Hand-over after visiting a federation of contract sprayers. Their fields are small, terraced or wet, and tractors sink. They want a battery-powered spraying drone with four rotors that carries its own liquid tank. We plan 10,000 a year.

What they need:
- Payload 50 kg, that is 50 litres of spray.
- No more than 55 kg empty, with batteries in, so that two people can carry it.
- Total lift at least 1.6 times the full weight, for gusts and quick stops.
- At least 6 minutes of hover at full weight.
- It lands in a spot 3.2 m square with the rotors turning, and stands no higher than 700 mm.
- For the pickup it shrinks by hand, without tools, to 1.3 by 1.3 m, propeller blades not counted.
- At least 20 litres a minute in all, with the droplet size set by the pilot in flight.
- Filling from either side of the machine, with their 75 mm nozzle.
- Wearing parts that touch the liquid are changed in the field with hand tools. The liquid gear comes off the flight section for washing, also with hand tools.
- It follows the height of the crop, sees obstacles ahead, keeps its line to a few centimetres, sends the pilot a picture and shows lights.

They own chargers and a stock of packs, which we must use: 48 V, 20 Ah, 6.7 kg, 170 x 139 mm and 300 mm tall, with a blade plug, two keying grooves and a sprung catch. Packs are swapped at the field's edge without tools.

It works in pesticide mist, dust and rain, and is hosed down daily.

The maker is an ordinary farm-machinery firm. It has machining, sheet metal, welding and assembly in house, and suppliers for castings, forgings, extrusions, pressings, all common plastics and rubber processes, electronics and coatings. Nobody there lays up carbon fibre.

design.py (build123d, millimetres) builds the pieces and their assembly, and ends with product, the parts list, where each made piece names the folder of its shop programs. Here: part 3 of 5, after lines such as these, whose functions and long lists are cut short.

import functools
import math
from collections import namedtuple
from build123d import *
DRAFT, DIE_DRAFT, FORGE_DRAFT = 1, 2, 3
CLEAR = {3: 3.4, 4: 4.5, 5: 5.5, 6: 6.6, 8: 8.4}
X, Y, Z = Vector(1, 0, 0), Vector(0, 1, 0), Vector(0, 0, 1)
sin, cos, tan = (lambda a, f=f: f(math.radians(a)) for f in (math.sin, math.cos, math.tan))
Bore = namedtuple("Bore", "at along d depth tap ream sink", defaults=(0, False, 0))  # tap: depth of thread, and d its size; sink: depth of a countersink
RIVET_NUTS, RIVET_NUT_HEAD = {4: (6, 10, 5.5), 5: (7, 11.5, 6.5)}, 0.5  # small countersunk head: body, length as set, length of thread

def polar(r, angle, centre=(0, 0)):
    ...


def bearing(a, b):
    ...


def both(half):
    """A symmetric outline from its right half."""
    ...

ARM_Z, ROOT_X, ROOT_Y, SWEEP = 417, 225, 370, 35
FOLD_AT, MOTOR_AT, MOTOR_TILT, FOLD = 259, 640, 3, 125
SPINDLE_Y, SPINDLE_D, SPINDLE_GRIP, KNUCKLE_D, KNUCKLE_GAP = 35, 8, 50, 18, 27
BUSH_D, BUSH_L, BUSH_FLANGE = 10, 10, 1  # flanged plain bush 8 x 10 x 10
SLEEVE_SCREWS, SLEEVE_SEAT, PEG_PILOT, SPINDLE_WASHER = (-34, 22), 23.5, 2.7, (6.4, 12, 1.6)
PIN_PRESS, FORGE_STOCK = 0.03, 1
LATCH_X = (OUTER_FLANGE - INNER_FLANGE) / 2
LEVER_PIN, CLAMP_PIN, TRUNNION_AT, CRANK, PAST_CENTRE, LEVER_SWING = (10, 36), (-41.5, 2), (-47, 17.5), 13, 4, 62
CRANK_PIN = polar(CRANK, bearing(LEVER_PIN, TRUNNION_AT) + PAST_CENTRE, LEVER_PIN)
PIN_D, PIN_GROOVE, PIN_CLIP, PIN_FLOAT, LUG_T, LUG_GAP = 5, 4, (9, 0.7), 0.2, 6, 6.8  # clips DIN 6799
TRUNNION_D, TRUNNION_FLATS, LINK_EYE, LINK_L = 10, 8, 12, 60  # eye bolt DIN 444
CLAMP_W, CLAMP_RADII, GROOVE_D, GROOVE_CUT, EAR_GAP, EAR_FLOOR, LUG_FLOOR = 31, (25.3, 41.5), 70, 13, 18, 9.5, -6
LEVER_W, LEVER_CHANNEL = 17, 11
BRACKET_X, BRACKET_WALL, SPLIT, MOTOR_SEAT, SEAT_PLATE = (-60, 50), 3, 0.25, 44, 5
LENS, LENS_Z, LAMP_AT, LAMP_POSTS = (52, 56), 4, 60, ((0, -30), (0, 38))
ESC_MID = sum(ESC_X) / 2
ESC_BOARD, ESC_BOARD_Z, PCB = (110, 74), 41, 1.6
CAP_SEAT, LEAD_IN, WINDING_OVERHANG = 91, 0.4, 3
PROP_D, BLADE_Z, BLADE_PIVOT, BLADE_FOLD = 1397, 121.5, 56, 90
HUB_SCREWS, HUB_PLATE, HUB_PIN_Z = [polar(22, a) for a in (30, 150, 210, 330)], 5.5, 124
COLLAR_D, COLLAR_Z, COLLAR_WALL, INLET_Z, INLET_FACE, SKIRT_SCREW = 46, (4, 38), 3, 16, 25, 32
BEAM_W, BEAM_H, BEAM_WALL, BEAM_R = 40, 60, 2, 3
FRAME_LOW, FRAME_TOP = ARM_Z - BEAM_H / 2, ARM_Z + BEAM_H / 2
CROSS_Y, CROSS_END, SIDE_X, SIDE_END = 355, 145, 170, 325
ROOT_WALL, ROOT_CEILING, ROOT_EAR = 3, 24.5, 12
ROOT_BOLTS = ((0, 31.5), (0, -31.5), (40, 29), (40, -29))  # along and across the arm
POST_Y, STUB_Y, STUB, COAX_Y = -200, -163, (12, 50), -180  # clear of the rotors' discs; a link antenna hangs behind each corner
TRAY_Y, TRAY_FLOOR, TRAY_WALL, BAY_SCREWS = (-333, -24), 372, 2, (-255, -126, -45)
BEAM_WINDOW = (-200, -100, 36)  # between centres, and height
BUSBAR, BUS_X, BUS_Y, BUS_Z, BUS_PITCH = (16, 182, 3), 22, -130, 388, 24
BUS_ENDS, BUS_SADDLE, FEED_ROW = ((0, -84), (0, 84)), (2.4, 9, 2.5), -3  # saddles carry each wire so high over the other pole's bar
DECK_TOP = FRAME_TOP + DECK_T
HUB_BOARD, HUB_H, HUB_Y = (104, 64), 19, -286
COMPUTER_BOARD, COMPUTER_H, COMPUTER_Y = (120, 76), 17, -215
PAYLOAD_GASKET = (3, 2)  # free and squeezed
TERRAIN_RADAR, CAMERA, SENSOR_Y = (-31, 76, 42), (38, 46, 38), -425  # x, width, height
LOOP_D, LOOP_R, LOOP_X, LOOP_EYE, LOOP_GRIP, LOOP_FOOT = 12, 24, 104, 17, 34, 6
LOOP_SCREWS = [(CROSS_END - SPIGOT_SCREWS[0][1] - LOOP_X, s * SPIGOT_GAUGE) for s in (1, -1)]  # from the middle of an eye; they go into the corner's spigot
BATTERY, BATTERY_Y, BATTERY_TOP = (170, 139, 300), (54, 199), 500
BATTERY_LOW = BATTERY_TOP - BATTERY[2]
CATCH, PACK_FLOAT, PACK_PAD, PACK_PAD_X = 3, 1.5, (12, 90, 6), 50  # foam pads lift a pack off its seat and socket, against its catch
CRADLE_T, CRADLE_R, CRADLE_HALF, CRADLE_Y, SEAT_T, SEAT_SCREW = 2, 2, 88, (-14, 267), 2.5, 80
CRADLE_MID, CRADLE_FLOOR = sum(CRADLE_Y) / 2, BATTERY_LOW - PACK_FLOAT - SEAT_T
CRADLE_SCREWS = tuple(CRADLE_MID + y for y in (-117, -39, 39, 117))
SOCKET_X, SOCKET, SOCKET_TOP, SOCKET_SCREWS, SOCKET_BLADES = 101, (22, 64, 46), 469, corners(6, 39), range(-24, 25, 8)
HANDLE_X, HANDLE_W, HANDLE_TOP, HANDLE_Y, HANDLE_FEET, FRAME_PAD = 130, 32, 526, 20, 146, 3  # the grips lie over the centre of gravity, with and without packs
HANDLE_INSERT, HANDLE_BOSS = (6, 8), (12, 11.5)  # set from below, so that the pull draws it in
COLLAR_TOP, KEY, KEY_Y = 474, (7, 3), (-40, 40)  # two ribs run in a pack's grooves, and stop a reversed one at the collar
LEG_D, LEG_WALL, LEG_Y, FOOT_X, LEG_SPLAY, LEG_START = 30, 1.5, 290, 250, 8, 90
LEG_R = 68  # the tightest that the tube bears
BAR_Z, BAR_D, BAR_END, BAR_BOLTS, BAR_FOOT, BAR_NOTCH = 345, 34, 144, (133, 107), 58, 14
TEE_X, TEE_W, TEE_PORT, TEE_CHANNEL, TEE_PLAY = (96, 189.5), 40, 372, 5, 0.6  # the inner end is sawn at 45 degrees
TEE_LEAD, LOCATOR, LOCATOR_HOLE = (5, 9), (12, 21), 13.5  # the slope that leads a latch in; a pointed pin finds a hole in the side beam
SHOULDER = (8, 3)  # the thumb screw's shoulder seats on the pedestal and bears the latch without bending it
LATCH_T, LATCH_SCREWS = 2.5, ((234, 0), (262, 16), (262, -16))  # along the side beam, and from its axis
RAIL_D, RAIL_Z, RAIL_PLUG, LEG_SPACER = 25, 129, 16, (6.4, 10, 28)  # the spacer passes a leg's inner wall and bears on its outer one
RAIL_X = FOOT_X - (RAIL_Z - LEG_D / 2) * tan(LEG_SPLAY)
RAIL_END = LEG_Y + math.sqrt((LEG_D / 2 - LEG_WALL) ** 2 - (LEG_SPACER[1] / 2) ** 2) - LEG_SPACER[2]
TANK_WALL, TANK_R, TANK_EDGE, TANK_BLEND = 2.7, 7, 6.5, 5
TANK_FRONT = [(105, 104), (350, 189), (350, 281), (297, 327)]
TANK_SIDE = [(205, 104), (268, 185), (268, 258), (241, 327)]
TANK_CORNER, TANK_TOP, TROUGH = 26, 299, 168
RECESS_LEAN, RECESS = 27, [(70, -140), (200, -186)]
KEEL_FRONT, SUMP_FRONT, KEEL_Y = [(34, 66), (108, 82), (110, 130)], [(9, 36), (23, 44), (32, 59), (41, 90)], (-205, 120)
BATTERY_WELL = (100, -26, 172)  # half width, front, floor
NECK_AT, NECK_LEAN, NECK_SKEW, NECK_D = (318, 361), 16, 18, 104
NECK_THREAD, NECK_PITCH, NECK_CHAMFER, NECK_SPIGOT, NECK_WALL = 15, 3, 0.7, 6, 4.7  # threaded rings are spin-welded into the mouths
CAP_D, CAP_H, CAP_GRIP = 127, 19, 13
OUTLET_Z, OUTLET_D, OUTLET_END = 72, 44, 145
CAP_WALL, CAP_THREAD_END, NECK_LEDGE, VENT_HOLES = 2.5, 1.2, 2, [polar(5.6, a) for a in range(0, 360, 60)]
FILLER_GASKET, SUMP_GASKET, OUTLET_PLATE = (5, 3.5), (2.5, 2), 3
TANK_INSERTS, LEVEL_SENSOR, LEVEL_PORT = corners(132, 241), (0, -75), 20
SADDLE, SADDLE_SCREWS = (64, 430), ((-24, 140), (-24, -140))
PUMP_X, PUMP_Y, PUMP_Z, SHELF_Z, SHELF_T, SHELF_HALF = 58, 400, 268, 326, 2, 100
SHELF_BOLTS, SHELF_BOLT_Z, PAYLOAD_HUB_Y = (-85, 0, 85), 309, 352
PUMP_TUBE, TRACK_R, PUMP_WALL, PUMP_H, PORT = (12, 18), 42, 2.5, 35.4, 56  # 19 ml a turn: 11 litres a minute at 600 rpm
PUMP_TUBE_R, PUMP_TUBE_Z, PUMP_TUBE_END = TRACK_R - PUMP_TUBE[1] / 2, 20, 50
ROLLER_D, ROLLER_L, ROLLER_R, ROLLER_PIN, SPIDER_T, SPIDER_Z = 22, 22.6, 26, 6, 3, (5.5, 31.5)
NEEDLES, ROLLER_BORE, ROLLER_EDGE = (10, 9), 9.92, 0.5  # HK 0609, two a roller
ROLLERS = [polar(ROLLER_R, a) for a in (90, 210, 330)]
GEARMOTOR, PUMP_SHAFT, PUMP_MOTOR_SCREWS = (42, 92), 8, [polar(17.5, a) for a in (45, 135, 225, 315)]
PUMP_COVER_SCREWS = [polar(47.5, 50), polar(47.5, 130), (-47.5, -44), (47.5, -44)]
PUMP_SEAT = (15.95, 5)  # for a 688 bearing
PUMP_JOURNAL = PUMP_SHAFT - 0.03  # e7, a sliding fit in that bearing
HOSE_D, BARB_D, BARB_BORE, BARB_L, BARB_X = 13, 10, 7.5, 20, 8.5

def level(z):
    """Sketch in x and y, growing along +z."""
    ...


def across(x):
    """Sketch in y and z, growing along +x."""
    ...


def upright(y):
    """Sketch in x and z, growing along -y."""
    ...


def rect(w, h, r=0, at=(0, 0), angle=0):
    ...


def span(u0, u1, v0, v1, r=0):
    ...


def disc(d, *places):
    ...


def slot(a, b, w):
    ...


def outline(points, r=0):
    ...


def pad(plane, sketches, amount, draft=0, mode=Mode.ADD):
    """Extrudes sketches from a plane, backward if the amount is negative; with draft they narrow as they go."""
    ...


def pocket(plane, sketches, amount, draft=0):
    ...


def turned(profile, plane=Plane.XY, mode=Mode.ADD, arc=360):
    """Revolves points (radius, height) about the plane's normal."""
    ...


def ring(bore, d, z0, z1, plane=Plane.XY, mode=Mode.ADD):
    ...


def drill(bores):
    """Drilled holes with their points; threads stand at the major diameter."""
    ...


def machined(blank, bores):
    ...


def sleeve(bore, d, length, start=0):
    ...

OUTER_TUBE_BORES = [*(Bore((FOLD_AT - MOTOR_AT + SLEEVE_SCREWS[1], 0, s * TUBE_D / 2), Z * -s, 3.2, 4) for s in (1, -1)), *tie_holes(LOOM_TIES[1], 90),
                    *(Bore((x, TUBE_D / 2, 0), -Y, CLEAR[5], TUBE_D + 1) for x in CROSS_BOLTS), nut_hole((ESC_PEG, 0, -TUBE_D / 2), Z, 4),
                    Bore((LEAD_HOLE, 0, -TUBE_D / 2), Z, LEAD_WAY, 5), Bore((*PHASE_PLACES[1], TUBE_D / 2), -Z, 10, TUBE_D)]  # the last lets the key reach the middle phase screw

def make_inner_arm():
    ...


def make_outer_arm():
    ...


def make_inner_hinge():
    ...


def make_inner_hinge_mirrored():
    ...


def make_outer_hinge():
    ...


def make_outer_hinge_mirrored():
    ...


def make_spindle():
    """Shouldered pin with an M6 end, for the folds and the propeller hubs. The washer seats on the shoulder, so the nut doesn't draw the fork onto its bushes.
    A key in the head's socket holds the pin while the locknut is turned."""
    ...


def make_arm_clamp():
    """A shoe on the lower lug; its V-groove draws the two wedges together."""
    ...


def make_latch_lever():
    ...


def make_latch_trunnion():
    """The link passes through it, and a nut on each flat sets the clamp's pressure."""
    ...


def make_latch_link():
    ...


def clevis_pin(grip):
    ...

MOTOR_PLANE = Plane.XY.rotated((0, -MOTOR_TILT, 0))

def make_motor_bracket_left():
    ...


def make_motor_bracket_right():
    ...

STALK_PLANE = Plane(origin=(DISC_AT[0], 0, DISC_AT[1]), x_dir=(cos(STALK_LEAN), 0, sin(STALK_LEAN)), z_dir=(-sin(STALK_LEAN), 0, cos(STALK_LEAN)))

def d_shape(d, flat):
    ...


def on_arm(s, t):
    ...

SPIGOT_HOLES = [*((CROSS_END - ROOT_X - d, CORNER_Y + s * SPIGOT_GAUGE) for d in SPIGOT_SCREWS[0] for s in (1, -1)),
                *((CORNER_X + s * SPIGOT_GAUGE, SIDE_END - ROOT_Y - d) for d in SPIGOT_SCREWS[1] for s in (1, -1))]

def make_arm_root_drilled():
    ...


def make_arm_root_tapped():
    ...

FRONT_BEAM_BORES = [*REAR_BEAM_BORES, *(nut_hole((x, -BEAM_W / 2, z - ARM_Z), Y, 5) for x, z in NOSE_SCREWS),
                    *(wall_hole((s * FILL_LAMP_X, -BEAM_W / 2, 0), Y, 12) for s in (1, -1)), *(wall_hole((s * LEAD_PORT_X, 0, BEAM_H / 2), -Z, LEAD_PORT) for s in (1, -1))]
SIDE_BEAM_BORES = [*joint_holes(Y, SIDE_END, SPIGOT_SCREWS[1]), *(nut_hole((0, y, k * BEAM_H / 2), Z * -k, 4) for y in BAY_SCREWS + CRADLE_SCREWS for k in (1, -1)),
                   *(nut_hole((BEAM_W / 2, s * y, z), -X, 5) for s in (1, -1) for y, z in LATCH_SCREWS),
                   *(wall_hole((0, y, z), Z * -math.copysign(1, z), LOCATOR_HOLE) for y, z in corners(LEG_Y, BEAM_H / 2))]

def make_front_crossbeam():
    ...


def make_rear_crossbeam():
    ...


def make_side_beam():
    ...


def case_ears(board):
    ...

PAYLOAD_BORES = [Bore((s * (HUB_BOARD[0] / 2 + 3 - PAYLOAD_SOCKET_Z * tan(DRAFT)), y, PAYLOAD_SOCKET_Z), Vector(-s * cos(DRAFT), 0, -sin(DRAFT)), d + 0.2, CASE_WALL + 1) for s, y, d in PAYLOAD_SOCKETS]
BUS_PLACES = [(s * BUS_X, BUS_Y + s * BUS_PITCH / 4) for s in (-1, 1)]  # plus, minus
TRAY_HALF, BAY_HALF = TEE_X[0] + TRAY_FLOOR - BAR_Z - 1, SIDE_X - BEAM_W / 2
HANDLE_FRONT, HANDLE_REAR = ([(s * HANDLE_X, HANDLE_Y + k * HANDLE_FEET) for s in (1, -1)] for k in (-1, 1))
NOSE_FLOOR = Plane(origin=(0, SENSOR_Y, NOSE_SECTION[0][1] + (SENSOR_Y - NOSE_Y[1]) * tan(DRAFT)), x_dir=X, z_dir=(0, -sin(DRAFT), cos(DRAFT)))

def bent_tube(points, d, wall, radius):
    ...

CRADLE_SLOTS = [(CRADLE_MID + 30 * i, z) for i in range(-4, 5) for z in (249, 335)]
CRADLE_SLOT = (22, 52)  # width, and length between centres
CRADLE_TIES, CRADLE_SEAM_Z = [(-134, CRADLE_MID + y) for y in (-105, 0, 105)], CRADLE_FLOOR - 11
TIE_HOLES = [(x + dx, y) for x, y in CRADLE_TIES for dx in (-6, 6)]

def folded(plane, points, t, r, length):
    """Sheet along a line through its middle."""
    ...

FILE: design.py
CRADLE_LINE = [(-x - CRADLE_T / 2, z - CRADLE_T / 2) for x, z in ((SIDE_X + 17, FRAME_LOW), (CRADLE_HALF, FRAME_LOW), (CRADLE_HALF, CRADLE_FLOOR), (0, CRADLE_FLOOR), (0, CRADLE_SEAM_Z - 5))]


def make_battery_cradle():
    """The left one of two like halves, which are bolted together under the packs."""
    with BuildPart() as p:
        add(folded(upright(CRADLE_Y[1]), CRADLE_LINE, CRADLE_T, CRADLE_R, CRADLE_Y[1] - CRADLE_Y[0]))
        pocket(across(-100), [slot((y, z - CRADLE_SLOT[1] / 2), (y, z + CRADLE_SLOT[1] / 2), CRADLE_SLOT[0]) for y, z in CRADLE_SLOTS], 20)
        pocket(across(0), disc(CLEAR[4], *((y, CRADLE_SEAM_Z) for y in CRADLE_SCREWS)), -CRADLE_T)
        pocket(level(FRAME_LOW), disc(CLEAR[5], *TIE_HOLES, *((-SIDE_X, y) for y in CRADLE_SCREWS)), -CRADLE_T)
        pocket(level(CRADLE_FLOOR), disc(CLEAR[3], (-SEAT_SCREW, CRADLE_MID)), -CRADLE_T)
    return p.part


def make_battery_seat():
    """Lies on the cradle's floor; three tapered ribs keep the packs' feet from swinging."""
    w, pitch, screws = BATTERY[0], BATTERY_Y[1] - BATTERY_Y[0], ((SEAT_SCREW, 0), (-SEAT_SCREW, 0))
    with BuildPart() as p:
        pad(level(0), rect(w, 2 * pitch + 1, 8), SEAT_T, 3)
        pocket(level(SEAT_T), [rect(w - 40, pitch - 24, 10, (0, s * pitch / 2)) for s in (1, -1)], -SEAT_T, 3)
        pad(level(SEAT_T), [rect(w - 40, 4.6 - 2 * abs(k), 0, (0, k * (pitch - 1))) for k in (-1, 0, 1)], 7, 6)
        pad(level(SEAT_T), disc(7, *screws), 7, DRAFT)
        pocket(level(0), disc(2.3, *screws), 10)
    return p.part


BATTERY_PLACES = [Pos(0, y, 0) * Rot(0, 0, 180 * k) for k, y in enumerate(BATTERY_Y)]
SOCKET_PLACES = [(s * SOCKET_X, y) for s, y in zip((1, -1), BATTERY_Y)]


def make_battery_frame():
    """Guides and keys both packs, and carries their sockets and the handles' rear feet."""
    w, h = BATTERY[0] + 1, BATTERY[1] + 1
    screws = [(x + u, y + v) for x, y in SOCKET_PLACES for u, v in SOCKET_SCREWS]
    with BuildPart() as p:
        pad(level(FRAME_TOP), span(-SIDE_X - 10, SIDE_X + 10, TRAY_Y[1] + 1, 274.5, 3), 3, 3)
        pad(level(FRAME_TOP), rect(w + 6.4, h + 6.4, 14.7, (0, BATTERY_Y[0])) + rect(w + 6.4, h + 6.4, 14.7, (0, BATTERY_Y[1])), COLLAR_TOP - FRAME_TOP, DRAFT)
        pad(level(FRAME_TOP + 1), [span(s * 145, s * 147.4, -18, 271) for s in (1, -1)], -13, DRAFT)
        pad(level(FRAME_TOP + 1), disc(7, *screws), -7, DRAFT)
        ends = [rect(2 * SIDE_X + 18, 3, 0, (0, y)) for y in (CRADLE_MID - 144, CRADLE_MID + 144)]  # ribs lead the handles' pull to the screws
        pad(level(FRAME_TOP + 2), [*ends, *(rect(3, 288, 0, (s * (SIDE_X + 6.5), CRADLE_MID)) for s in (1, -1))], 11, DRAFT)
        pad(level(FRAME_TOP + 3), [span(s * (BAY_HALF - 1), s * (SIDE_X + 6.5), y - 22, y + 22) for s in (1, -1) for y in CRADLE_SCREWS], FRAME_PAD, 3)
        pad(level(FRAME_TOP), [rect(32, 26, 3, at) for at in HANDLE_REAR], -FRAME_PAD, 3)
        pad(level(FRAME_TOP), disc(HANDLE_BOSS[0], *HANDLE_REAR), -HANDLE_BOSS[1], DRAFT)
        pocket(level(COLLAR_TOP), [rect(w + 0.94, h + 0.94, 12, (0, y)) for y in BATTERY_Y], FRAME_TOP - COLLAR_TOP, DRAFT)
        pad(level(FRAME_TOP), [at * rect(KEY[0] + 1.5, KEY[1], 0, ((KEY[0] - 1.5 - w) / 2, y)) for at in BATTERY_PLACES for y in KEY_Y], COLLAR_TOP - FRAME_TOP, 0.6)
        pocket(level(FRAME_TOP), [rect(SOCKET[0] + 0.4, SOCKET[1] + 0.4, 2, at) for at in SOCKET_PLACES], 3)
        pocket(level(FRAME_TOP + 3), disc(2.3, *screws), -9)
        pocket(level(FRAME_TOP + 3 + FRAME_PAD), [disc(CLEAR[4], *((s * SIDE_X, y) for s in (1, -1) for y in CRADLE_SCREWS)), disc(HANDLE_INSERT[0], *HANDLE_REAR)], -20)
    return p.part


def handle_body(wall):
    top, f = HANDLE_TOP - FRAME_TOP - 3, HANDLE_FEET
    with BuildPart(mode=Mode.PRIVATE) as p:
        pad(across(-20), outline(both([(f + 8 - 1.2 * wall, -30), (f - 52 - 0.6 * wall, top - wall)]), 14 - wall), 40)
        pad(level(0), rect(HANDLE_W + 2 - 2 * wall, 2 * f + 40), top, DRAFT, Mode.INTERSECT)
        fillet([e for e in p.edges() if e.center().Z > 1 and abs(e.center().X) > 5], 5 - wall)
    return p.part


def handle_arch(more=0):
    with BuildPart(mode=Mode.PRIVATE) as p:
        pad(across(-22), outline(both([(HANDLE_FEET - 22 + more, -30), (HANDLE_FEET - 68 + more, 52 + more)]), 14), 44)
    return p.part

def handle_eyes():
    with BuildPart(mode=Mode.PRIVATE) as p:
        pad(level(72), [slot((0, s * (HANDLE_FEET - 48)), (0, s * (HANDLE_FEET - 46)), 5) for s in (1, -1)], -19, DRAFT)
    return p.solids()


def make_handle():
    """An arch with buttresses outside each foot, and a hole near the top of each slope."""
    half = HANDLE_W / 2
    with BuildPart() as p:
        add(handle_body(0))
        pad(level(0), [rect(HANDLE_W + 3.5, 38, 6, (0, s * (HANDLE_FEET - 10))) for s in (1, -1)], 4, 3)
        pad(level(0), [rect(5, 3, 0, (half + 1.5, s * y)) for s in (1, -1) for y in (HANDLE_FEET - 36, HANDLE_FEET - 30)], 24, DRAFT)
        add([handle_body(2.5), handle_arch()], mode=Mode.SUBTRACT)
        pocket(level(0), disc(CLEAR[5], (0, HANDLE_FEET), (0, -HANDLE_FEET)), 4)
        add(handle_eyes(), mode=Mode.SUBTRACT)
    return p.part


def make_battery():
    """The bought pack: a plug overhangs one side, and a sprung catch on the other hooks under the frame."""
    w, d, h = BATTERY
    with BuildPart() as p:
        pad(level(BATTERY_LOW), rect(w, d, 12), h)
        chamfer([e for f in p.faces().filter_by(Plane.XY) for e in f.edges()], 3)
        pad(level(SOCKET_TOP + 6), span(w / 2 - 5, SOCKET_X + 11, -36, 36, 4), 9)
        pad(level(SOCKET_TOP + PACK_FLOAT), rect(*SOCKET[:2], 2, (SOCKET_X, 0)), 7)
        pad(level(SOCKET_TOP + PACK_FLOAT), [rect(12, 2, 0, (SOCKET_X, y)) for y in SOCKET_BLADES], -13)
        pocket(level(BATTERY_LOW), [rect(2 * KEY[0] + 2, KEY[1] + 3, 0, (-w / 2, y)) for y in KEY_Y], COLLAR_TOP + 4 - BATTERY_LOW)
        pocket(level(BATTERY_TOP), [rect(112, 34, 8, (0, s * 29)) for s in (1, -1)], -26)
        pocket(level(BATTERY_TOP - 12), rect(96, 40), -14)
        pocket(across(-w / 2), [rect(5, 150, 2, (y, 310)) for y in range(-48, 49, 16)], 2)
        pocket(across(w / 2), [rect(5, 150, 2, (y, 310)) for y in range(-48, 49, 16)], -2)
        pocket(across(-w / 2), span(-17, 17, 405, BATTERY_TOP), 13)
        pad(upright(15), outline([(-w / 2 + 2, 404), (-w / 2, 404), (-w / 2, FRAME_TOP - 14), (-w / 2 - CATCH, FRAME_TOP - 1.5), (-w / 2 - CATCH, FRAME_TOP), (-w / 2, FRAME_TOP),
                                  (-w / 2, BATTERY_TOP - 4), (-w / 2 + 2, BATTERY_TOP - 4)]), 30)
    return p.part


PACK_PAD_FLAT = rect(*PACK_PAD[:2], 3)


def make_battery_pad():
    with BuildPart() as p:
        pad(level(0), PACK_PAD_FLAT, PACK_PAD[2])
    return p.part


def make_battery_socket():
    with BuildPart() as p:
        pad(level(SOCKET_TOP), rect(*SOCKET[:2], 2), -SOCKET[2])
        pad(level(FRAME_TOP + 3), rect(SOCKET[0], 88, 3) - disc(3.2, *SOCKET_SCREWS), 3)
        for width, depth in ((3.2, 4), (2, 14)):  # a wide mouth leads each blade in between sprung fingers
            pocket(level(SOCKET_TOP), [rect(14, width, 0, (0, y)) for y in SOCKET_BLADES], -depth)
    return p.part


# ---------------------------------------------------------------- legs and module frame

LEG_TOP_X = FOOT_X - (BAR_Z - LEG_D / 2) * tan(LEG_SPLAY)
LEG_HALF = [(LEG_START, LEG_Y, BAR_Z), (LEG_TOP_X, LEG_Y, BAR_Z), (FOOT_X, LEG_Y, LEG_D / 2)]
LEG_POINTS = [*LEG_HALF, *((x, -y, z) for x, y, z in reversed(LEG_HALF))]
RAIL_PLANE = Plane(origin=(RAIL_X, 0, RAIL_Z), x_dir=Y, z_dir=(cos(LEG_SPLAY), 0, sin(LEG_SPLAY)))  # the hoop's own plane
LEG_BORES = [*(Bore((x, s * (LEG_Y + LEG_D / 2), BAR_Z), Y * -s, CLEAR[5], LEG_D + 1) for x in BAR_BOLTS for s in (1, -1)),
             *(Bore((RAIL_X, s * (LEG_Y + k * LEG_D / 2), RAIL_Z), Y * -s * k, d, 4) for s in (1, -1) for k, d in ((1, CLEAR[6]), (-1, LEG_SPACER[1] + 0.1)))]


def make_leg_hoop():
    return machined(bent_tube(LEG_POINTS, LEG_D, LEG_WALL, LEG_R), LEG_BORES)


def make_tank_rail():
    with BuildPart() as p:
        ring(RAIL_D - 2 * LEG_WALL, RAIL_D, -RAIL_END, RAIL_END, across(0))
    return p.part


def crossbar_section():
    """A tube for the legs' ends, with a web and a foot on the tank's top; the tank lies toward -y."""
    low = TANK_TOP + 1 - BAR_Z
    return (disc(BAR_D) + outline([(1.25, -10), (1.25, low), (-BAR_FOOT, low), (-BAR_FOOT, low + 2), (-3, low + 2), (-1.25, low + 3.75), (-1.25, -10)])) - disc(LEG_D + 0.3)


BAR_BORES = [*(Bore((s * x, BAR_D / 2, 0), -Y, CLEAR[5], BAR_D + 1) for x in BAR_BOLTS for s in (1, -1)),
             *(Bore((x, y - LEG_Y, TANK_TOP + 1 - BAR_Z), Z, CLEAR[6], 3) for x, y in TANK_INSERTS[:2]), *(Bore((x, 1.25, SHELF_BOLT_Z - BAR_Z), -Y, CLEAR[5], 3) for x in SHELF_BOLTS)]


def make_crossbar():
    with BuildPart() as p:
        pad(across(-BAR_END), crossbar_section(), 2 * BAR_END)
        pocket(level(-BAR_D), span(-BATTERY_WELL[0], BATTERY_WELL[0], -BAR_FOOT - 20, -BAR_NOTCH, 10), -20)
        drill(BAR_BORES)
    return p.part


def pedestal_section():
    """Straddles the crossbar; two lips bear the side beam, and a port takes the latch's thumb screw."""
    top, h, port = FRAME_LOW - BAR_Z, TEE_W / 2, TEE_PORT - BAR_Z
    voids = [disc(BAR_D + TEE_PLAY), rect(BAR_D + TEE_PLAY, 12, 0, (0, -6)), span(3 - h, h - 3, top - TEE_CHANNEL, top + 4, 1), disc(5, (0, port)),
             *(outline([(s * 6, 19.5), (s * (h - 3), 12), (s * (h - 3), top - 8), (s * 6, top - 8)], 1.5) for s in (1, -1))]
    return span(-h, h, -8, top, 1) - voids


PEDESTAL_BORES = [*(Bore((x, TEE_W / 2, 0), -Y, CLEAR[5], TEE_W + 1) for x in BAR_BOLTS), Bore((TEE_X[1], 0, TEE_PORT - BAR_Z), -X, 6, 19, 15),
                  Bore((SIDE_X, 0, FRAME_LOW - TEE_CHANNEL - BAR_Z), -Z, 6, 21, 14)]
TEE_SLOPE = [(TEE_X[1] - TEE_LEAD[0], FRAME_LOW - BAR_Z), (TEE_X[1], FRAME_LOW - BAR_Z - TEE_LEAD[1])]


def make_pedestal():
    with BuildPart() as p:
        pad(across(0), pedestal_section(), TEE_X[1])
        split(bisect_by=Plane((TEE_X[0], 0, 0), z_dir=X - Z))
        pocket(upright(TEE_W), outline([*TEE_SLOPE, (TEE_X[1] + 5, FRAME_LOW - BAR_Z + 5)]), 2 * TEE_W)
        drill(PEDESTAL_BORES)
    return p.part


def payload_latch_flat():
    low = TEE_PORT - ARM_Z
    plate = outline([(225, -8), (225, 8), (256, 25), (272, 25), (LEG_Y + 12, low + 14), (LEG_Y + 12, low - 11), (LEG_Y - 14, low - 11)], 5)
    return plate - disc(CLEAR[5], *LATCH_SCREWS) - slot((LEG_Y - 1.5, low), (LEG_Y + 1.5, low), SHOULDER[0] + 0.2)


def make_payload_latch():
    with BuildPart() as p:
        pad(level(-LATCH_T / 2), payload_latch_flat(), LATCH_T)
    return p.part


def make_locating_pin():
    d, height = LOCATOR
    with BuildPart() as p:
        turned([(0, -6), (2.4, -6), (3, -5.4), (3, 0), (d / 2, 0), (d / 2, height - 11), (1, height), (0, height)])
        pad(level(0), outline(polar(7.5, a) for a in range(0, 360, 60)), 2)
    return p.part


def make_thumb_screw():
    r, length = SHOULDER[0] / 2, SHOULDER[1]
    with BuildPart() as p:
        turned([(0, -16), (2.4, -16), (3, -15.4), (3, -length), (r - 0.3, -length), (r, 0.5 - length), (r, 0), (6, 0), (6, 10), (11.5, 10), (12, 10.5), (12, 14.5), (11.5, 15), (0, 15)])
    return p.part


# ---------------------------------------------------------------- tank

NECKS = [Plane(origin=(s * NECK_AT[0], 0, NECK_AT[1]), x_dir=Y, z_dir=(s * sin(NECK_LEAN), 0, cos(NECK_LEAN))) for s in (1, -1)]
OUTLET = Plane(origin=(0, OUTLET_END, OUTLET_Z), x_dir=X, z_dir=Y)
TANK_MOUTHS = [Bore(mouth.offset(-NECK_THREAD).origin, -mouth.z_dir, d - 5.06, NECK_SPIGOT + 0.5) for mouth, d in ((NECKS[0], NECK_D), (NECKS[1], NECK_D), (OUTLET, OUTLET_D))]
BELLY_SLOPE = (Vector(TANK_FRONT[1][0], 0, TANK_FRONT[1][1]) - Vector(TANK_FRONT[0][0], 0, TANK_FRONT[0][1])).normalized()
BELLY_DOWN = Vector(BELLY_SLOPE.Z, 0, -BELLY_SLOPE.X)
RAIL_DROP = (RAIL_PLANE.origin - Vector(TANK_FRONT[0][0], 0, TANK_FRONT[0][1])).dot(BELLY_DOWN)
BELLY = Plane(origin=RAIL_PLANE.origin - BELLY_DOWN * RAIL_DROP, x_dir=BELLY_SLOPE, z_dir=BELLY_DOWN)  # the tank's underside over a rail
SIDES = [Rot(0, 0, 0), Rot(0, 0, 180)]
SADDLE_PLACES = [side * BELLY.location * Pos(*at) for side in SIDES for at in SADDLE_SCREWS]
TANK_BORES = [*(Bore((x, y, TANK_TOP), -Z, 7, 5) for x, y in TANK_INSERTS), *(Bore(at.position, -at.z_axis.direction, 6, 5) for at in SADDLE_PLACES), Bore((*LEVEL_SENSOR, TANK_TOP), -Z, LEVEL_PORT, 5)]


def faceted(inset, *views):
    """What lies within outlines drawn on up to three planes, moved in by inset."""
    with BuildPart(mode=Mode.PRIVATE) as p:
        for k, (plane, points) in enumerate(views):
            rim = outline(points).wire()
            pad(plane.offset(-500), Face(rim.offset_2d(-inset, kind=Kind.INTERSECTION) if inset else rim), 1000, mode=Mode.INTERSECT if k else Mode.ADD)
    return p.part


def rounded(more, *views):
    """The same with round edges, grown by more."""
    with BuildPart(mode=Mode.PRIVATE) as p:
        add(faceted(TANK_R, *views))
        offset(amount=TANK_R + more)
    return p.part


@functools.cache
def tank_body(wall=0):
    """Outside of the tank, or with a wall its inside: the belly less its trough, front recess and battery well, then keel, sump and necks."""
    (w, d), c = (TANK_FRONT[1][0], TANK_SIDE[1][0]), TANK_CORNER
    (front, rear), (half, well, floor) = KEEL_Y, BATTERY_WELL
    with BuildPart(mode=Mode.PRIVATE) as p:
        add(rounded(-wall, (Plane.XZ, both(TANK_FRONT)), (Plane.YZ, both(TANK_SIDE)), (Plane.XY, both([(w - c, -d), (w, c - d), (w, d - c), (w - c, d)]))))
        for views in ([(Plane.XZ, both([(TROUGH, TANK_TOP), (TROUGH + 40, TANK_TOP + 60)]))], [(Plane.XY.rotated((RECESS_LEAN, 0, 0)), both(RECESS))],
                      [(Plane.XZ, both([(half, floor), (half, 400)])), (Plane.YZ, [(well, 100), (320, 100), (320, 400), (well, 400)])]):
            add(rounded(wall, *views), mode=Mode.SUBTRACT)
            fillet(p.edges(Select.NEW), TANK_EDGE - wall)
        for section, side in ((KEEL_FRONT, [(front - 18, 130), (front + 32, 66), (rear, 66), (rear, 130)]), (SUMP_FRONT, [(-150, 90), (-70, 36), (rear, 36), (rear, 90)])):
            add(rounded(-wall, (Plane.XZ, both(section)), (Plane.YZ, side)))
            fillet(p.edges(Select.NEW), TANK_BLEND + wall)
        for neck in NECKS:
            inward = math.copysign(sin(NECK_LEAN + NECK_SKEW), -neck.origin.X)
            extrude(neck.offset(-NECK_THREAD - NECK_SPIGOT - 1) * disc(NECK_D - 2 * wall), 70, (inward, 0, -cos(NECK_LEAN + NECK_SKEW)))
            fillet(p.edges(Select.NEW), TANK_BLEND + wall)
            ring(0, NECK_D - 2 * wall, -NECK_THREAD - NECK_SPIGOT - 1, -NECK_THREAD, neck)
        ring(0, OUTLET_D - 2 * wall, rear - OUTLET_END - 10, -NECK_THREAD, OUTLET)
        fillet(p.edges(Select.NEW), 4.5 + wall)
    return p.part


def make_tank():
    with BuildPart() as p:
        add(tank_body())
        add(tank_body(TANK_WALL), mode=Mode.SUBTRACT)
        drill(TANK_MOUTHS + TANK_BORES)
    return p.part


def neck_moulding(d):
    """The strainer stands on a ledge inside, which leaves the rim to the gasket."""
    r, low = d / 2, -NECK_THREAD - NECK_SPIGOT
    with BuildPart() as p:
        turned([(r - NECK_WALL, 0), (r + 0.1, 0), (r + 0.3, -NECK_THREAD), (r - 2.6, -NECK_THREAD), (r - 2.7, low), (r - 7, low), (r - 6.9, low + NECK_LEDGE),
                (r - 5, low + NECK_LEDGE)])
    return p.part


def threaded_neck(d):
    r, lead = d / 2, NECK_PITCH / 2
    with BuildPart() as p:
        add(neck_moulding(d))
        turned([(r - lead, 0), (r + 1, 0), (r + 1, -NECK_THREAD), (r, -NECK_THREAD), (r, -NECK_CHAMFER)], mode=Mode.SUBTRACT)
    return p.part


def make_filler_neck():
    return threaded_neck(NECK_D)


def make_sump_neck():
    return threaded_neck(OUTLET_D)


def threaded_cap(moulding, d):
    with BuildPart() as p:
        add(moulding)
        ring(0, d, -NECK_THREAD, CAP_THREAD_END, mode=Mode.SUBTRACT)
    return p.part


def filler_cap_moulding():
    """Air follows the pumped liquid through six holes over the umbrella valve."""
    r, roof = NECK_D / 2, FILLER_GASKET[1]
    top = roof + CAP_WALL
    low, brim = top - CAP_H, top - CAP_GRIP
    with BuildPart() as p:
        turned([(3, top), (r + 2.8, top), (r + 3, brim + CAP_WALL), (CAP_D / 2 - 0.2, brim + CAP_WALL), (CAP_D / 2, brim), (r + 3, brim), (r + 2.8, low), (r + 0.5, low), (r - 1.35, low + 1.85),
                (r - NECK_PITCH / 2, roof), (3, roof)])
        pad(level(brim + 2), [rect(8, 3.2, 1.2, polar(r + 5.5, a), a) for a in range(0, 360, 12)], CAP_GRIP - 2.5, DIE_DRAFT)
        pocket(level(roof), disc(2, *VENT_HOLES), CAP_WALL)
    return p.part


def make_filler_cap():
    return threaded_cap(filler_cap_moulding(), NECK_D)


def basket(neck, top, foot, depth):
    r, ledge = neck / 2, NECK_LEDGE - NECK_THREAD - NECK_SPIGOT
    turned([(r - 5.2, top), (r - 5.2, ledge), (r - 7.3, ledge), (foot, -depth), (0, -depth), (0, 1 - depth), (foot - 0.9, 1 - depth), (r - 8.2, ledge + 1), (r - 6.2, ledge + 1), (r - 6.2, top)])


def make_strainer():
    with BuildPart() as p:
        basket(NECK_D, FILLER_GASKET[1] - FILLER_GASKET[0], 35, 50)
        pocket(level(-50), [rect(2, 2 * math.sqrt(31 ** 2 - x ** 2), 0, (x, 0)) for x in range(-28, 29, 4)], 1)
    return p.part


def make_vent_valve():
    with BuildPart() as p:
        turned([(0, 2), (4, 1), (4, 0), (3, 0), (3, -CAP_WALL), (8, -CAP_WALL), (0, -CAP_WALL - 1.5)])
    return p.part


def gasket_flat(neck, grip):
    return disc(neck - NECK_PITCH + grip) - disc(neck - 13)


FILLER_RING, SUMP_RING = gasket_flat(NECK_D, 0.8), gasket_flat(OUTLET_D, -0.4)


def make_filler_gasket():
    with BuildPart() as p:
        pad(level(0), FILLER_RING, FILLER_GASKET[0])
    return p.part


def make_sump_gasket():
    with BuildPart() as p:
        pad(level(0), SUMP_RING, SUMP_GASKET[0])
    return p.part


def sump_cap_moulding():
    """A union nut: it clamps the outlet on its gasket, and lets the filter out with the hoses left on."""
    r, roof = OUTLET_D / 2, SUMP_GASKET[1] + OUTLET_PLATE
    top = roof + CAP_WALL
    with BuildPart() as p:
        turned([(r - 5, top), (r + 2, top), (r + 2.8, top - 1), (r + 3.1, -13), (r + 0.5, -13), (r + 0.45, -12), (r - 1.35, -10.2), (r - NECK_PITCH / 2, roof), (r - 5, roof)])
        pad(level(-13), [rect(4, 3, 1, polar(r + 3.5, a), a) for a in range(0, 360, 30)], 16, DRAFT)
    return p.part


def make_sump_outlet():
    tails, r = ((BARB_X, 0), (-BARB_X, 0)), BARB_D / 2
    with BuildPart() as p:
        pad(level(0), disc(OUTLET_D - NECK_PITCH - 0.4), OUTLET_PLATE, DRAFT)
        for x, y in tails:  # two barbs, and a land for the clip behind them
            turned([(0, 0), (r + 0.1, 0), (r + 0.1, 9), (r + 0.8, 9.5), (r + 0.1, 14), (r + 0.8, 14.5), (r - 0.2, BARB_L), (0, BARB_L)], Plane((x, y, OUTLET_PLATE)))
        pocket(level(0), disc(BARB_BORE + 0.4, *tails), OUTLET_PLATE + BARB_L, 0.6)
    return p.part


def make_sump_cap():
    return threaded_cap(sump_cap_moulding(), OUTLET_D)


def make_sump_filter():
    with BuildPart() as p:
        basket(OUTLET_D, 0, 13, 75)
        pocket(across(-20), [rect(14, 2, 0, (0, z)) for z in range(-70, -25, 4)], 40)
    return p.part


def rivet_nut(d):
    """Closed end, with a seal under its head."""
    with BuildPart() as p:
        turned([(d / 2, 1), (d / 2 + 2.5, 1), (d / 2 + 2.5, 0), (d / 2 + 1, 0), (d / 2 + 1, -12), (0, -12), (0, -10), (d / 2, -10)])
    return p.part


def make_level_sensor():
    with BuildPart() as p:
        turned([(0, 16), (17, 16), (20, 13), (20, 0), (8.5, 0), (8.5, -10), (4, -12), (4, -205), (7.5, -207), (7.5, -225), (0, -227)])
    return p.part


def make_tank_saddle():
    """A plate under the tank, with ribs that sit on the rail."""
    with BuildPart() as p:
        pad(level(0), rect(*SADDLE, 10, (-2, 0)), 3.5, 3)
        pad(level(3), [rect(33, 3.2, 0, (0, y)) for y in range(-200, 201, 40)], RAIL_DROP - 6, DIE_DRAFT)
        ring(0, RAIL_D, -SADDLE[1] / 2, SADDLE[1] / 2, Plane((0, 0, RAIL_DROP), z_dir=Y), Mode.SUBTRACT)
        pocket(level(0), disc(9.6, *SADDLE_SCREWS), 1)
        pocket(level(0), disc(CLEAR[4], *SADDLE_SCREWS), 4)
    return p.part


# ---------------------------------------------------------------- pumps

SHELF_LINE = [(LEG_Y + 1.25 + SHELF_T / 2, TANK_TOP + 1), (LEG_Y + 1.25 + SHELF_T / 2, SHELF_Z - SHELF_T / 2), (PUMP_Y - SHELF_T / 2, SHELF_Z - SHELF_T / 2), (PUMP_Y - SHELF_T / 2, PUMP_Z - 28)]
SHELF_EARS = [(x, PAYLOAD_HUB_Y + y) for x, y in case_ears(HUB_BOARD)]
SHELF_MOTOR_HOLES = [(s * PUMP_X + u, PUMP_Z + v) for s in (1, -1) for u, v in PUMP_MOTOR_SCREWS]
PILOT_D = 22


def make_pump_shelf():
    with BuildPart() as p:
        add(folded(across(-SHELF_HALF), SHELF_LINE, SHELF_T, SHELF_T, 2 * SHELF_HALF))
        pocket(upright(LEG_Y), disc(CLEAR[5], *((x, SHELF_BOLT_Z) for x in SHELF_BOLTS)), -5)
        pocket(level(SHELF_Z), disc(CLEAR[4], *SHELF_EARS), -SHELF_T)
        pocket(upright(PUMP_Y), [disc(CLEAR[4], *SHELF_MOTOR_HOLES), disc(PILOT_D + 0.2, (PUMP_X, PUMP_Z), (-PUMP_X, PUMP_Z))], SHELF_T)
    return p.part


def pump_plan(r):
    return disc(2 * r) + span(-r, r, TRACK_R - PORT - r, 0)


def pump_ports(more=0):
    with BuildPart(mode=Mode.PRIVATE) as p:
        for x in (PUMP_TUBE_R, -PUMP_TUBE_R):
            pad(upright(2 - PORT), disc(12.2 + 2 * more, (x, PUMP_TUBE_Z)) + outline([(x + u, v) for u, v in both([(6.05 + more, PUMP_TUBE_Z), (6.5 + more, PUMP_H + 1)])]), 8)
    return p.part


def make_pump_housing():
    """The track is the upper half round; both ports point along -y."""
    r = TRACK_R + 0.15
    with BuildPart() as p:
        pad(level(PUMP_H), pump_plan(r + PUMP_WALL), -PUMP_H, 0.6)
        pad(level(PUMP_H), disc(8, *PUMP_COVER_SCREWS), -14, DRAFT)
        pocket(level(PUMP_H), pump_plan(r), PUMP_WALL - PUMP_H, 0.6)
        add(pump_ports(), mode=Mode.SUBTRACT)
        pocket(level(PUMP_H), disc(2.3, *PUMP_COVER_SCREWS), -9)
        pocket(level(0), [disc(CLEAR[4], *PUMP_MOTOR_SCREWS), disc(PILOT_D + 0.1)], PUMP_WALL)
    return p.part


def pump_cover_moulding():
    """Holds the shaft's outer bearing; two tongues keep the hose tails in their ports."""
    with BuildPart() as p:
        pad(level(0), [pump_plan(TRACK_R + PUMP_WALL), disc(8, *PUMP_COVER_SCREWS)], PUMP_WALL, 3)
        pad(level(0), disc(21), 8.5, DIE_DRAFT)
        pad(level(0), [rect(11.6, 2.2, 0, (s * PUMP_TUBE_R, -PORT - 1.3)) for s in (1, -1)], PUMP_TUBE_Z + 6.05 - PUMP_H, DRAFT)
        ring(0, PUMP_SEAT[0] - 0.5, 0, PUMP_SEAT[1], mode=Mode.SUBTRACT)
        ring(0, 13, 5, 6.2, mode=Mode.SUBTRACT)
        pocket(level(0), disc(3.2, *PUMP_COVER_SCREWS), PUMP_WALL)
    return p.part


def make_pump_cover():
    with BuildPart() as p:
        add(pump_cover_moulding())
        ring(0, PUMP_SEAT[0], 0, PUMP_SEAT[1], mode=Mode.SUBTRACT)
    return p.part


def spider_flat():
    return outline([polar(r, a + d) for a in (90, 210, 330) for r, d in ((ROLLER_R + 9, -13), (ROLLER_R + 9, 13), (13, 60))], 5) - d_shape(PUMP_SHAFT + 0.06, 3.03)


SPIDER_BORES = [Bore((x, y, SPIDER_T), -Z, ROLLER_PIN - PIN_PRESS, SPIDER_T + 2, ream=True) for x, y in ROLLERS]


def make_pump_spider():
    with BuildPart() as p:
        pad(level(0), spider_flat(), SPIDER_T)
        drill(SPIDER_BORES)
    return p.part


ROLLER_PROFILE = [(ROLLER_D / 2 - ROLLER_EDGE, 0), (ROLLER_D / 2, ROLLER_EDGE), (ROLLER_D / 2, ROLLER_L - ROLLER_EDGE), (ROLLER_D / 2 - ROLLER_EDGE, ROLLER_L)]


def make_pump_roller():
    with BuildPart() as p:
        turned([(ROLLER_BORE / 2, 0), *ROLLER_PROFILE, (ROLLER_BORE / 2, ROLLER_L)])
    return p.part


def make_pump_tube():
    with BuildPart() as p:
        with BuildLine() as path:
            Line((PUMP_TUBE_R, -PUMP_TUBE_END), (PUMP_TUBE_R, 0))
            CenterArc((0, 0), PUMP_TUBE_R, 0, 180)
            Line((-PUMP_TUBE_R, 0), (-PUMP_TUBE_R, -PUMP_TUBE_END))
        sweep(Plane((PUMP_TUBE_R, -PUMP_TUBE_END, 0), z_dir=Y) * (disc(PUMP_TUBE[1]) - disc(PUMP_TUBE[0])), path.wire())
    return p.part


TAIL_END = 24


def make_hose_tail():
    """Barbed reducer 12 to 10, with two collars for the port's wall; z runs out of the pump from the wall's inner face."""
    with BuildPart() as p:
        turned([(4.5, -20), (5.5, -20), (6.7, -15), (6.2, -15), (6.2, -2.2), (8.5, -2.2), (8.5, -0.2), (6, -0.2), (6, 2.75), (8.5, 2.75), (8.5, 5), (5, 5), (5, TAIL_END - 6), (5.6, TAIL_END - 6),
                (4.7, TAIL_END), (BARB_BORE / 2, TAIL_END)])
    return p.part


def make_pump_motor():
    with BuildPart() as p:
        turned([(0, -GEARMOTOR[1]), (GEARMOTOR[0] / 2 - 1, -GEARMOTOR[1]), (GEARMOTOR[0] / 2 - 1, -36), (GEARMOTOR[0] / 2, -36), (GEARMOTOR[0] / 2, -SHELF_T), (PILOT_D / 2, -SHELF_T),
                (PILOT_D / 2, 2), (PUMP_SHAFT / 2 + 0.03, 2), (PUMP_SHAFT / 2 + 0.03, -20), (0, -20)])
        pocket(level(-SHELF_T), disc(4, *PUMP_MOTOR_SCREWS), -10)
    return p.part


def make_pump_shaft():
    """Its greased end slides into the cover's bearing, so the cover goes on and comes off by hand."""
    r, start, end = PUMP_JOURNAL / 2, SPIDER_Z[1] + SPIDER_T, PUMP_H + PUMP_SEAT[1]
    with BuildPart() as p:
        ring(0, PUMP_SHAFT, -20, SPIDER_Z[0])
        pad(level(SPIDER_Z[0]), d_shape(PUMP_SHAFT, 3), end - SPIDER_Z[0])
        turned([(r, start), (r + 1, start), (r + 1, end), (r - LEAD_IN, end), (r, end - LEAD_IN)], mode=Mode.SUBTRACT)
    return p.part


# ---------------------------------------------------------------- standard parts

def screw(d, length, head, key):
    with BuildPart() as p:
        turned([(0, -length), (0.38 * d, -length), (d / 2, 0.12 * d - length), (d / 2, 0), *head, (0, head[-1][1])])
        pocket(level(head[-1][1]), outline(polar(key / math.sqrt(3), a) for a in range(0, 360, 60)), -0.55 * head[-1][1])
    return p.part


def cap_screw(d, length):
    r, key = {3: (2.75, 2.5), 4: (3.5, 3), 5: (4.25, 4), 6: (5, 5)}[d]
    return screw(d, length, [(r, 0), (r, 0.9 * d), (0.9 * r, d)], key)


def button_screw(d, length):
    r, key = {3: (2.85, 2), 4: (3.8, 2.5), 5: (4.75, 3), 6: (5.25, 4), 8: (7, 5)}[d]
    return screw(d, length, [(r, 0), (r, 0.08 * d), (0.9 * r, 0.22 * d), (0.45 * r, 0.55 * d)], key)


def tapping_screw(d, length):
    with BuildPart() as p:
        turned([(0, -length), (0.1 * d, -length), (d / 2, 0.8 * d - length), (d / 2, 0), (0.95 * d, 0), (0.95 * d, 0.48 * d), (0.62 * d, 0.83 * d), (0, 0.83 * d)])
        pocket(level(0.83 * d), rect(d, 0.2 * d) + rect(0.2 * d, d), -0.4 * d)
    return p.part


def nut(d, thin=False):
    """A nylon-insert nut, or a thin one."""
    flats, body, height = ({5: (8, 2.5, 2.5), 8: (13, 4, 4)} if thin else {4: (7, 3.2, 5), 5: (8, 4.7, 6.2), 6: (10, 5.2, 7)})[d]
    with BuildPart() as p:
        pad(level(0), outline(polar(flats / math.sqrt(3), a) for a in range(0, 360, 60)), body)
        if not thin:
            turned([(0, body), (0.47 * flats, body), (0.4 * flats, height), (0, height)])
        pocket(level(0), disc(d), height)
    return p.part


def dowel(d, length):
    with BuildPart() as p:
        turned([(0, 0), (0.4 * d, 0), (d / 2, 0.1 * d), (d / 2, length - 0.1 * d), (0.4 * d, length), (0, length)])
    return p.part


def flush_rivet_nut(d):
    body, length, threaded = RIVET_NUTS[d]
    with BuildPart() as p:
        turned([(d / 2 + 0.3, 0), (body / 2 + RIVET_NUT_HEAD, 0), (body / 2, -RIVET_NUT_HEAD), (body / 2, -length), (d / 2, -length), (d / 2, threaded - length), (d / 2 + 0.3, threaded - length)])
    return p.part


def make_terminal_stud():
    """Its ribbed head sinks flush into the bar"""
    with BuildPart() as p:
        turned([(0, 0), (2.55, 0), (2.55, BUSBAR[2] - 0.5), (2.5, BUSBAR[2]), (2.5, 11.4), (1.9, 12), (0, 12)])
    return p.part


def make_fold_bush():
    with BuildPart() as p:
        turned([(SPINDLE_D / 2 + 0.01, 0), (7.5, 0), (7.5, -BUSH_FLANGE), (BUSH_D / 2 + 0.025, -BUSH_FLANGE), (BUSH_D / 2 + 0.025, -BUSH_L), (SPINDLE_D / 2 + 0.01, -BUSH_L)])
    return p.part


def e_clip(groove, d, t):
    with BuildPart() as p:
        pad(level(0), disc(d) - disc(groove) - rect(d, 0.85 * groove, 0, (d / 2, 0)), t)
    return p.part


# ---------------------------------------------------------------- places

def seat(at, out):
    """A screw's or nut's place: on a face, with the way that points out of it."""
    return Plane(Vector(at), z_dir=Vector(out)).location


def each(frames, *places):
    return [frame * place for frame in frames for place in places or [Location()]]


def point(frame, at=(0, 0, 0)):
    return [round(v, 3) for v in (frame * Pos(Vector(at))).position]


def heading(frame, way):
    return [round(v, 6) for v in (frame * Pos(Vector(way).normalized())).position - frame.position]


def spots(places, z, out=Z):
    return [seat((x, y, z), out) for x, y in places]


# Arms 1 to 4: front right, front left, rear left, rear right, as seen from the nose
QUARTERS, HANDS = ((1, -1), (-1, -1), (-1, 1), (1, 1)), (1, -1, 1, -1)
ARMS = [Plane((sx * ROOT_X, sy * ROOT_Y, ARM_Z), x_dir=(sx * cos(SWEEP), sy * sin(SWEEP), 0), z_dir=Z).location for sx, sy in QUARTERS]
CORNERS = [Plane((sx * ROOT_X, sy * ROOT_Y, ARM_Z), x_dir=X * sx, z_dir=Z * sx * sy).location for sx, sy in QUARTERS]
FOLDS = each(ARMS, Pos(FOLD_AT, 0, 0))
SPINDLES = [arm * Pos(FOLD_AT, hand * SPINDLE_Y, 0) for arm, hand in zip(ARMS, HANDS)]
LATCHES = [fold * Pos(LATCH_X, 0, 0) * Rot(0, 0, 90 - 90 * hand) for fold, hand in zip(FOLDS, HANDS)]
LINKS = each(LATCHES, Plane((0, *CRANK_PIN), x_dir=(0, *polar(1, bearing(CRANK_PIN, TRUNNION_AT))), z_dir=X).location)
LINK_SET = math.dist(CRANK_PIN, TRUNNION_AT)
LATCH_PINS = [(Plane((grip / 2, *at), x_dir=(0, -at[0], -at[1]), z_dir=X).location, grip) for at, grip in ((LEVER_PIN, LEVER_W), (CRANK_PIN, LEVER_W), (CLAMP_PIN, CLAMP_W))]
ENDS = each(ARMS, Pos(MOTOR_AT, 0, 0))
MOTORS = each(ENDS, MOTOR_PLANE.location)
HUB_PINS = each(MOTORS, seat((0, 0, HUB_PIN_Z), Y))
BLADES = each(MOTORS, *(side * Pos(BLADE_PIVOT, 0, BLADE_Z) for side in SIDES))
CONTROLLERS = each(ENDS, Pos(ESC_MID, 0, ESC_BOARD_Z) * Rot(180, 0, 0))
LAMPS = each(ENDS, Plane((LAMP_AT - PCB, 0, LENS_Z), x_dir=Y, z_dir=X).location)

STALKS = each(ENDS[2:], STALK_PLANE.location)
ELBOWS = each(STALKS, Plane((-INLET_FACE + (INLET_Z - COLLAR_Z[0] - 8) * tan(DRAFT), 0, INLET_Z), x_dir=Z, z_dir=-X).location)
POSTS, STUBS = ([Pos(s * ROOT_X, y, z) for s in (1, -1)] for y, z in ((POST_Y, DECK_TOP), (STUB_Y, FRAME_TOP)))
BEAM_SCREWS = [[seat((sx * (ROOT_X + x), sy * (ROOT_Y + y), ARM_Z + side * BEAM_H / 2), Z * side) for sx, sy in QUARTERS for x, y in SPIGOT_HOLES
                if side > 0 or sy > 0 or ROOT_X + x != LOOP_X + LOOP_SCREWS[0][0]] for side in (1, -1)]  # above and below; the guard loop's screws take four places
WINDOWS = [Plane((s * BAY_HALF, sum(BEAM_WINDOW[:2]) / 2, ARM_Z), x_dir=Y, z_dir=X * -s).location for s in (1, -1)]
BUSES = [Pos(x, y, BUS_Z) for x, y in BUS_PLACES]
HUBS = [Pos(0, HUB_Y, BUS_Z), Pos(0, PAYLOAD_HUB_Y, SHELF_Z + PAYLOAD_GASKET[1])]
SOCKETS = [HUBS[1] * seat(b.at, -b.along) for b in PAYLOAD_BORES]
FEED = BUSES[0] * Pos(0, FEED_ROW * BUS_PITCH, BUSBAR[2]) * SIDES[1]
COMPUTER = Pos(0, COMPUTER_Y, DECK_TOP) * Rot(0, 0, 90)
SENSORS = [NOSE_FLOOR.location * Pos(x, 0, 0) for x in (TERRAIN_RADAR[0], CAMERA[0])]
FILLERS = [neck.location for neck in NECKS]
BARS = each(SIDES, Pos(0, LEG_Y, BAR_Z))
PEDESTALS = each(SIDES, Pos(0, LEG_Y, BAR_Z), Pos(0, -LEG_Y, BAR_Z))
RAIL_ENDS = each(SIDES, *(seat((RAIL_X, s * RAIL_END, RAIL_Z), Y * s) for s in (1, -1)))
PLATES = [Plane((sx * (SIDE_X + BEAM_W / 2 + LATCH_T / 2), 0, ARM_Z), x_dir=Y * sy, z_dir=X * sy).location for sx, sy in QUARTERS]
PLATE_FACE = SIDE_X + BEAM_W / 2 + LATCH_T
PUMPS = [Plane((s * PUMP_X, PUMP_Y, PUMP_Z), x_dir=-X, z_dir=Y).location for s in (-1, 1)]
OVER, FIN_FACE = Rot(180, 0, 0), SPLIT + BRACKET_WALL
FRONT_BEAM, SIDE_BEAMS = Pos(0, -CROSS_Y, ARM_Z), [Pos(SIDE_X, 0, ARM_Z), Pos(-SIDE_X, 0, ARM_Z) * Rot(0, 180, 0)]
NUT_HOSTS = [("Front crossbeam-1", FRONT_BEAM, FRONT_BEAM_BORES), *((f"Side beam-{k + 1}", at, SIDE_BEAM_BORES) for k, at in enumerate(SIDE_BEAMS)),
             *((f"Outer arm-{k + 1}", at, OUTER_TUBE_BORES) for k, at in enumerate(ENDS))]
NUT_PLACES = {d: [(host, at * seat(b.at, -b.along)) for host, at, bores in NUT_HOSTS for b in bores if b.sink and b.d == size[0]] for d, size in RIVET_NUTS.items()}


if __name__ == "__main__":
    cap_screw, button_screw, tapping_screw, nut = map(functools.cache, (cap_screw, button_screw, tapping_screw, nut))

    def copies(piece, frames, *places):
        return [place * piece for place in each(frames, *places)]

    assembly = Compound(children=[
        # frame
        FRONT_BEAM * make_front_crossbeam(),  # Front crossbeam-1
        Pos(0, CROSS_Y, ARM_Z) * make_rear_crossbeam(),  # Rear crossbeam-1
        *copies(make_side_beam(), SIDE_BEAMS),  # Side beam
        *copies(flush_rivet_nut(4), [at for _, at in NUT_PLACES[4]]),  # Small rivet nut
        *copies(flush_rivet_nut(5), [at for _, at in NUT_PLACES[5]]),  # Large rivet nut
        *copies(make_arm_root_drilled(), CORNERS),  # Arm root drilled
        *copies(make_arm_root_tapped(), CORNERS),  # Arm root tapped
        *copies(cap_screw(5, 25), CORNERS, *spots([on_arm(*at) for at in ROOT_BOLTS], ROOT_EAR)),  # Root bolt
        *copies(button_screw(5, 10), BEAM_SCREWS[0] + BEAM_SCREWS[1]),  # Beam screw
        # arms and folds
        *copies(make_inner_arm(), [arm * Rot(90 - 90 * hand, 0, 0) for arm, hand in zip(ARMS, HANDS)]),  # Inner arm
        *copies(make_outer_arm(), ENDS),  # Outer arm
        *copies(make_inner_hinge(), FOLDS[0::2]),  # Inner hinge
        *copies(make_inner_hinge_mirrored(), FOLDS[1::2]),  # Inner hinge mirrored
        *copies(make_outer_hinge(), FOLDS[0::2]),  # Outer hinge
        *copies(make_outer_hinge_mirrored(), FOLDS[1::2]),  # Outer hinge mirrored
        *copies(button_screw(3, 6), ARMS, *(seat((FOLD_AT + SLEEVE_SCREWS[0], 0, s * SLEEVE_SEAT), Z * s) for s in (1, -1))),  # Inner sleeve screw
        *copies(button_screw(3, 6), ARMS, *(seat((FOLD_AT + SLEEVE_SCREWS[1], 0, s * SLEEVE_SEAT), Z * s) for s in (1, -1))),  # Outer sleeve screw
        *copies(make_fold_bush(), SPINDLES, *(seat((0, 0, s * KNUCKLE_GAP / 2), Z * s) for s in (1, -1))),  # Fold bush
        *copies(make_spindle(), SPINDLES + HUB_PINS, Pos(0, 0, SPINDLE_GRIP / 2)),  # Spindle
        *copies(sleeve(*SPINDLE_WASHER), SPINDLES + HUB_PINS, seat((0, 0, -SPINDLE_GRIP / 2), -Z)),  # Spindle washer
        *copies(nut(6), SPINDLES + HUB_PINS, seat((0, 0, -SPINDLE_GRIP / 2 - SPINDLE_WASHER[2]), -Z)),  # Spindle nut
        *copies(make_arm_clamp(), LATCHES),  # Arm clamp
        *copies(make_latch_lever(), LATCHES),  # Latch lever
        *copies(make_latch_link(), LINKS),  # Latch link
        *copies(make_latch_trunnion(), LINKS, Pos(LINK_SET, 0, -CLAMP_W / 2)),  # Latch trunnion
        *copies(nut(5, True), LINKS, *(seat((LINK_SET + s * TRUNNION_FLATS / 2, 0, 0), X * s) for s in (-1, 1))),  # Link nut
        *copies(clevis_pin(LEVER_W), LATCHES, *(at for at, _ in LATCH_PINS[:2])),  # Lever pin
        *copies(clevis_pin(CLAMP_W), LATCHES, LATCH_PINS[2][0]),  # Clamp pin
        *copies(e_clip(PIN_GROOVE, *PIN_CLIP), LATCHES, *(at * Pos(0, 0, -grip - PIN_FLOAT - PIN_CLIP[1]) for at, grip in LATCH_PINS)),  # Pin clip
        # motor ends
        *copies(make_motor_bracket_left(), ENDS),  # Motor bracket left
        *copies(make_motor_bracket_right(), ENDS),  # Motor bracket right
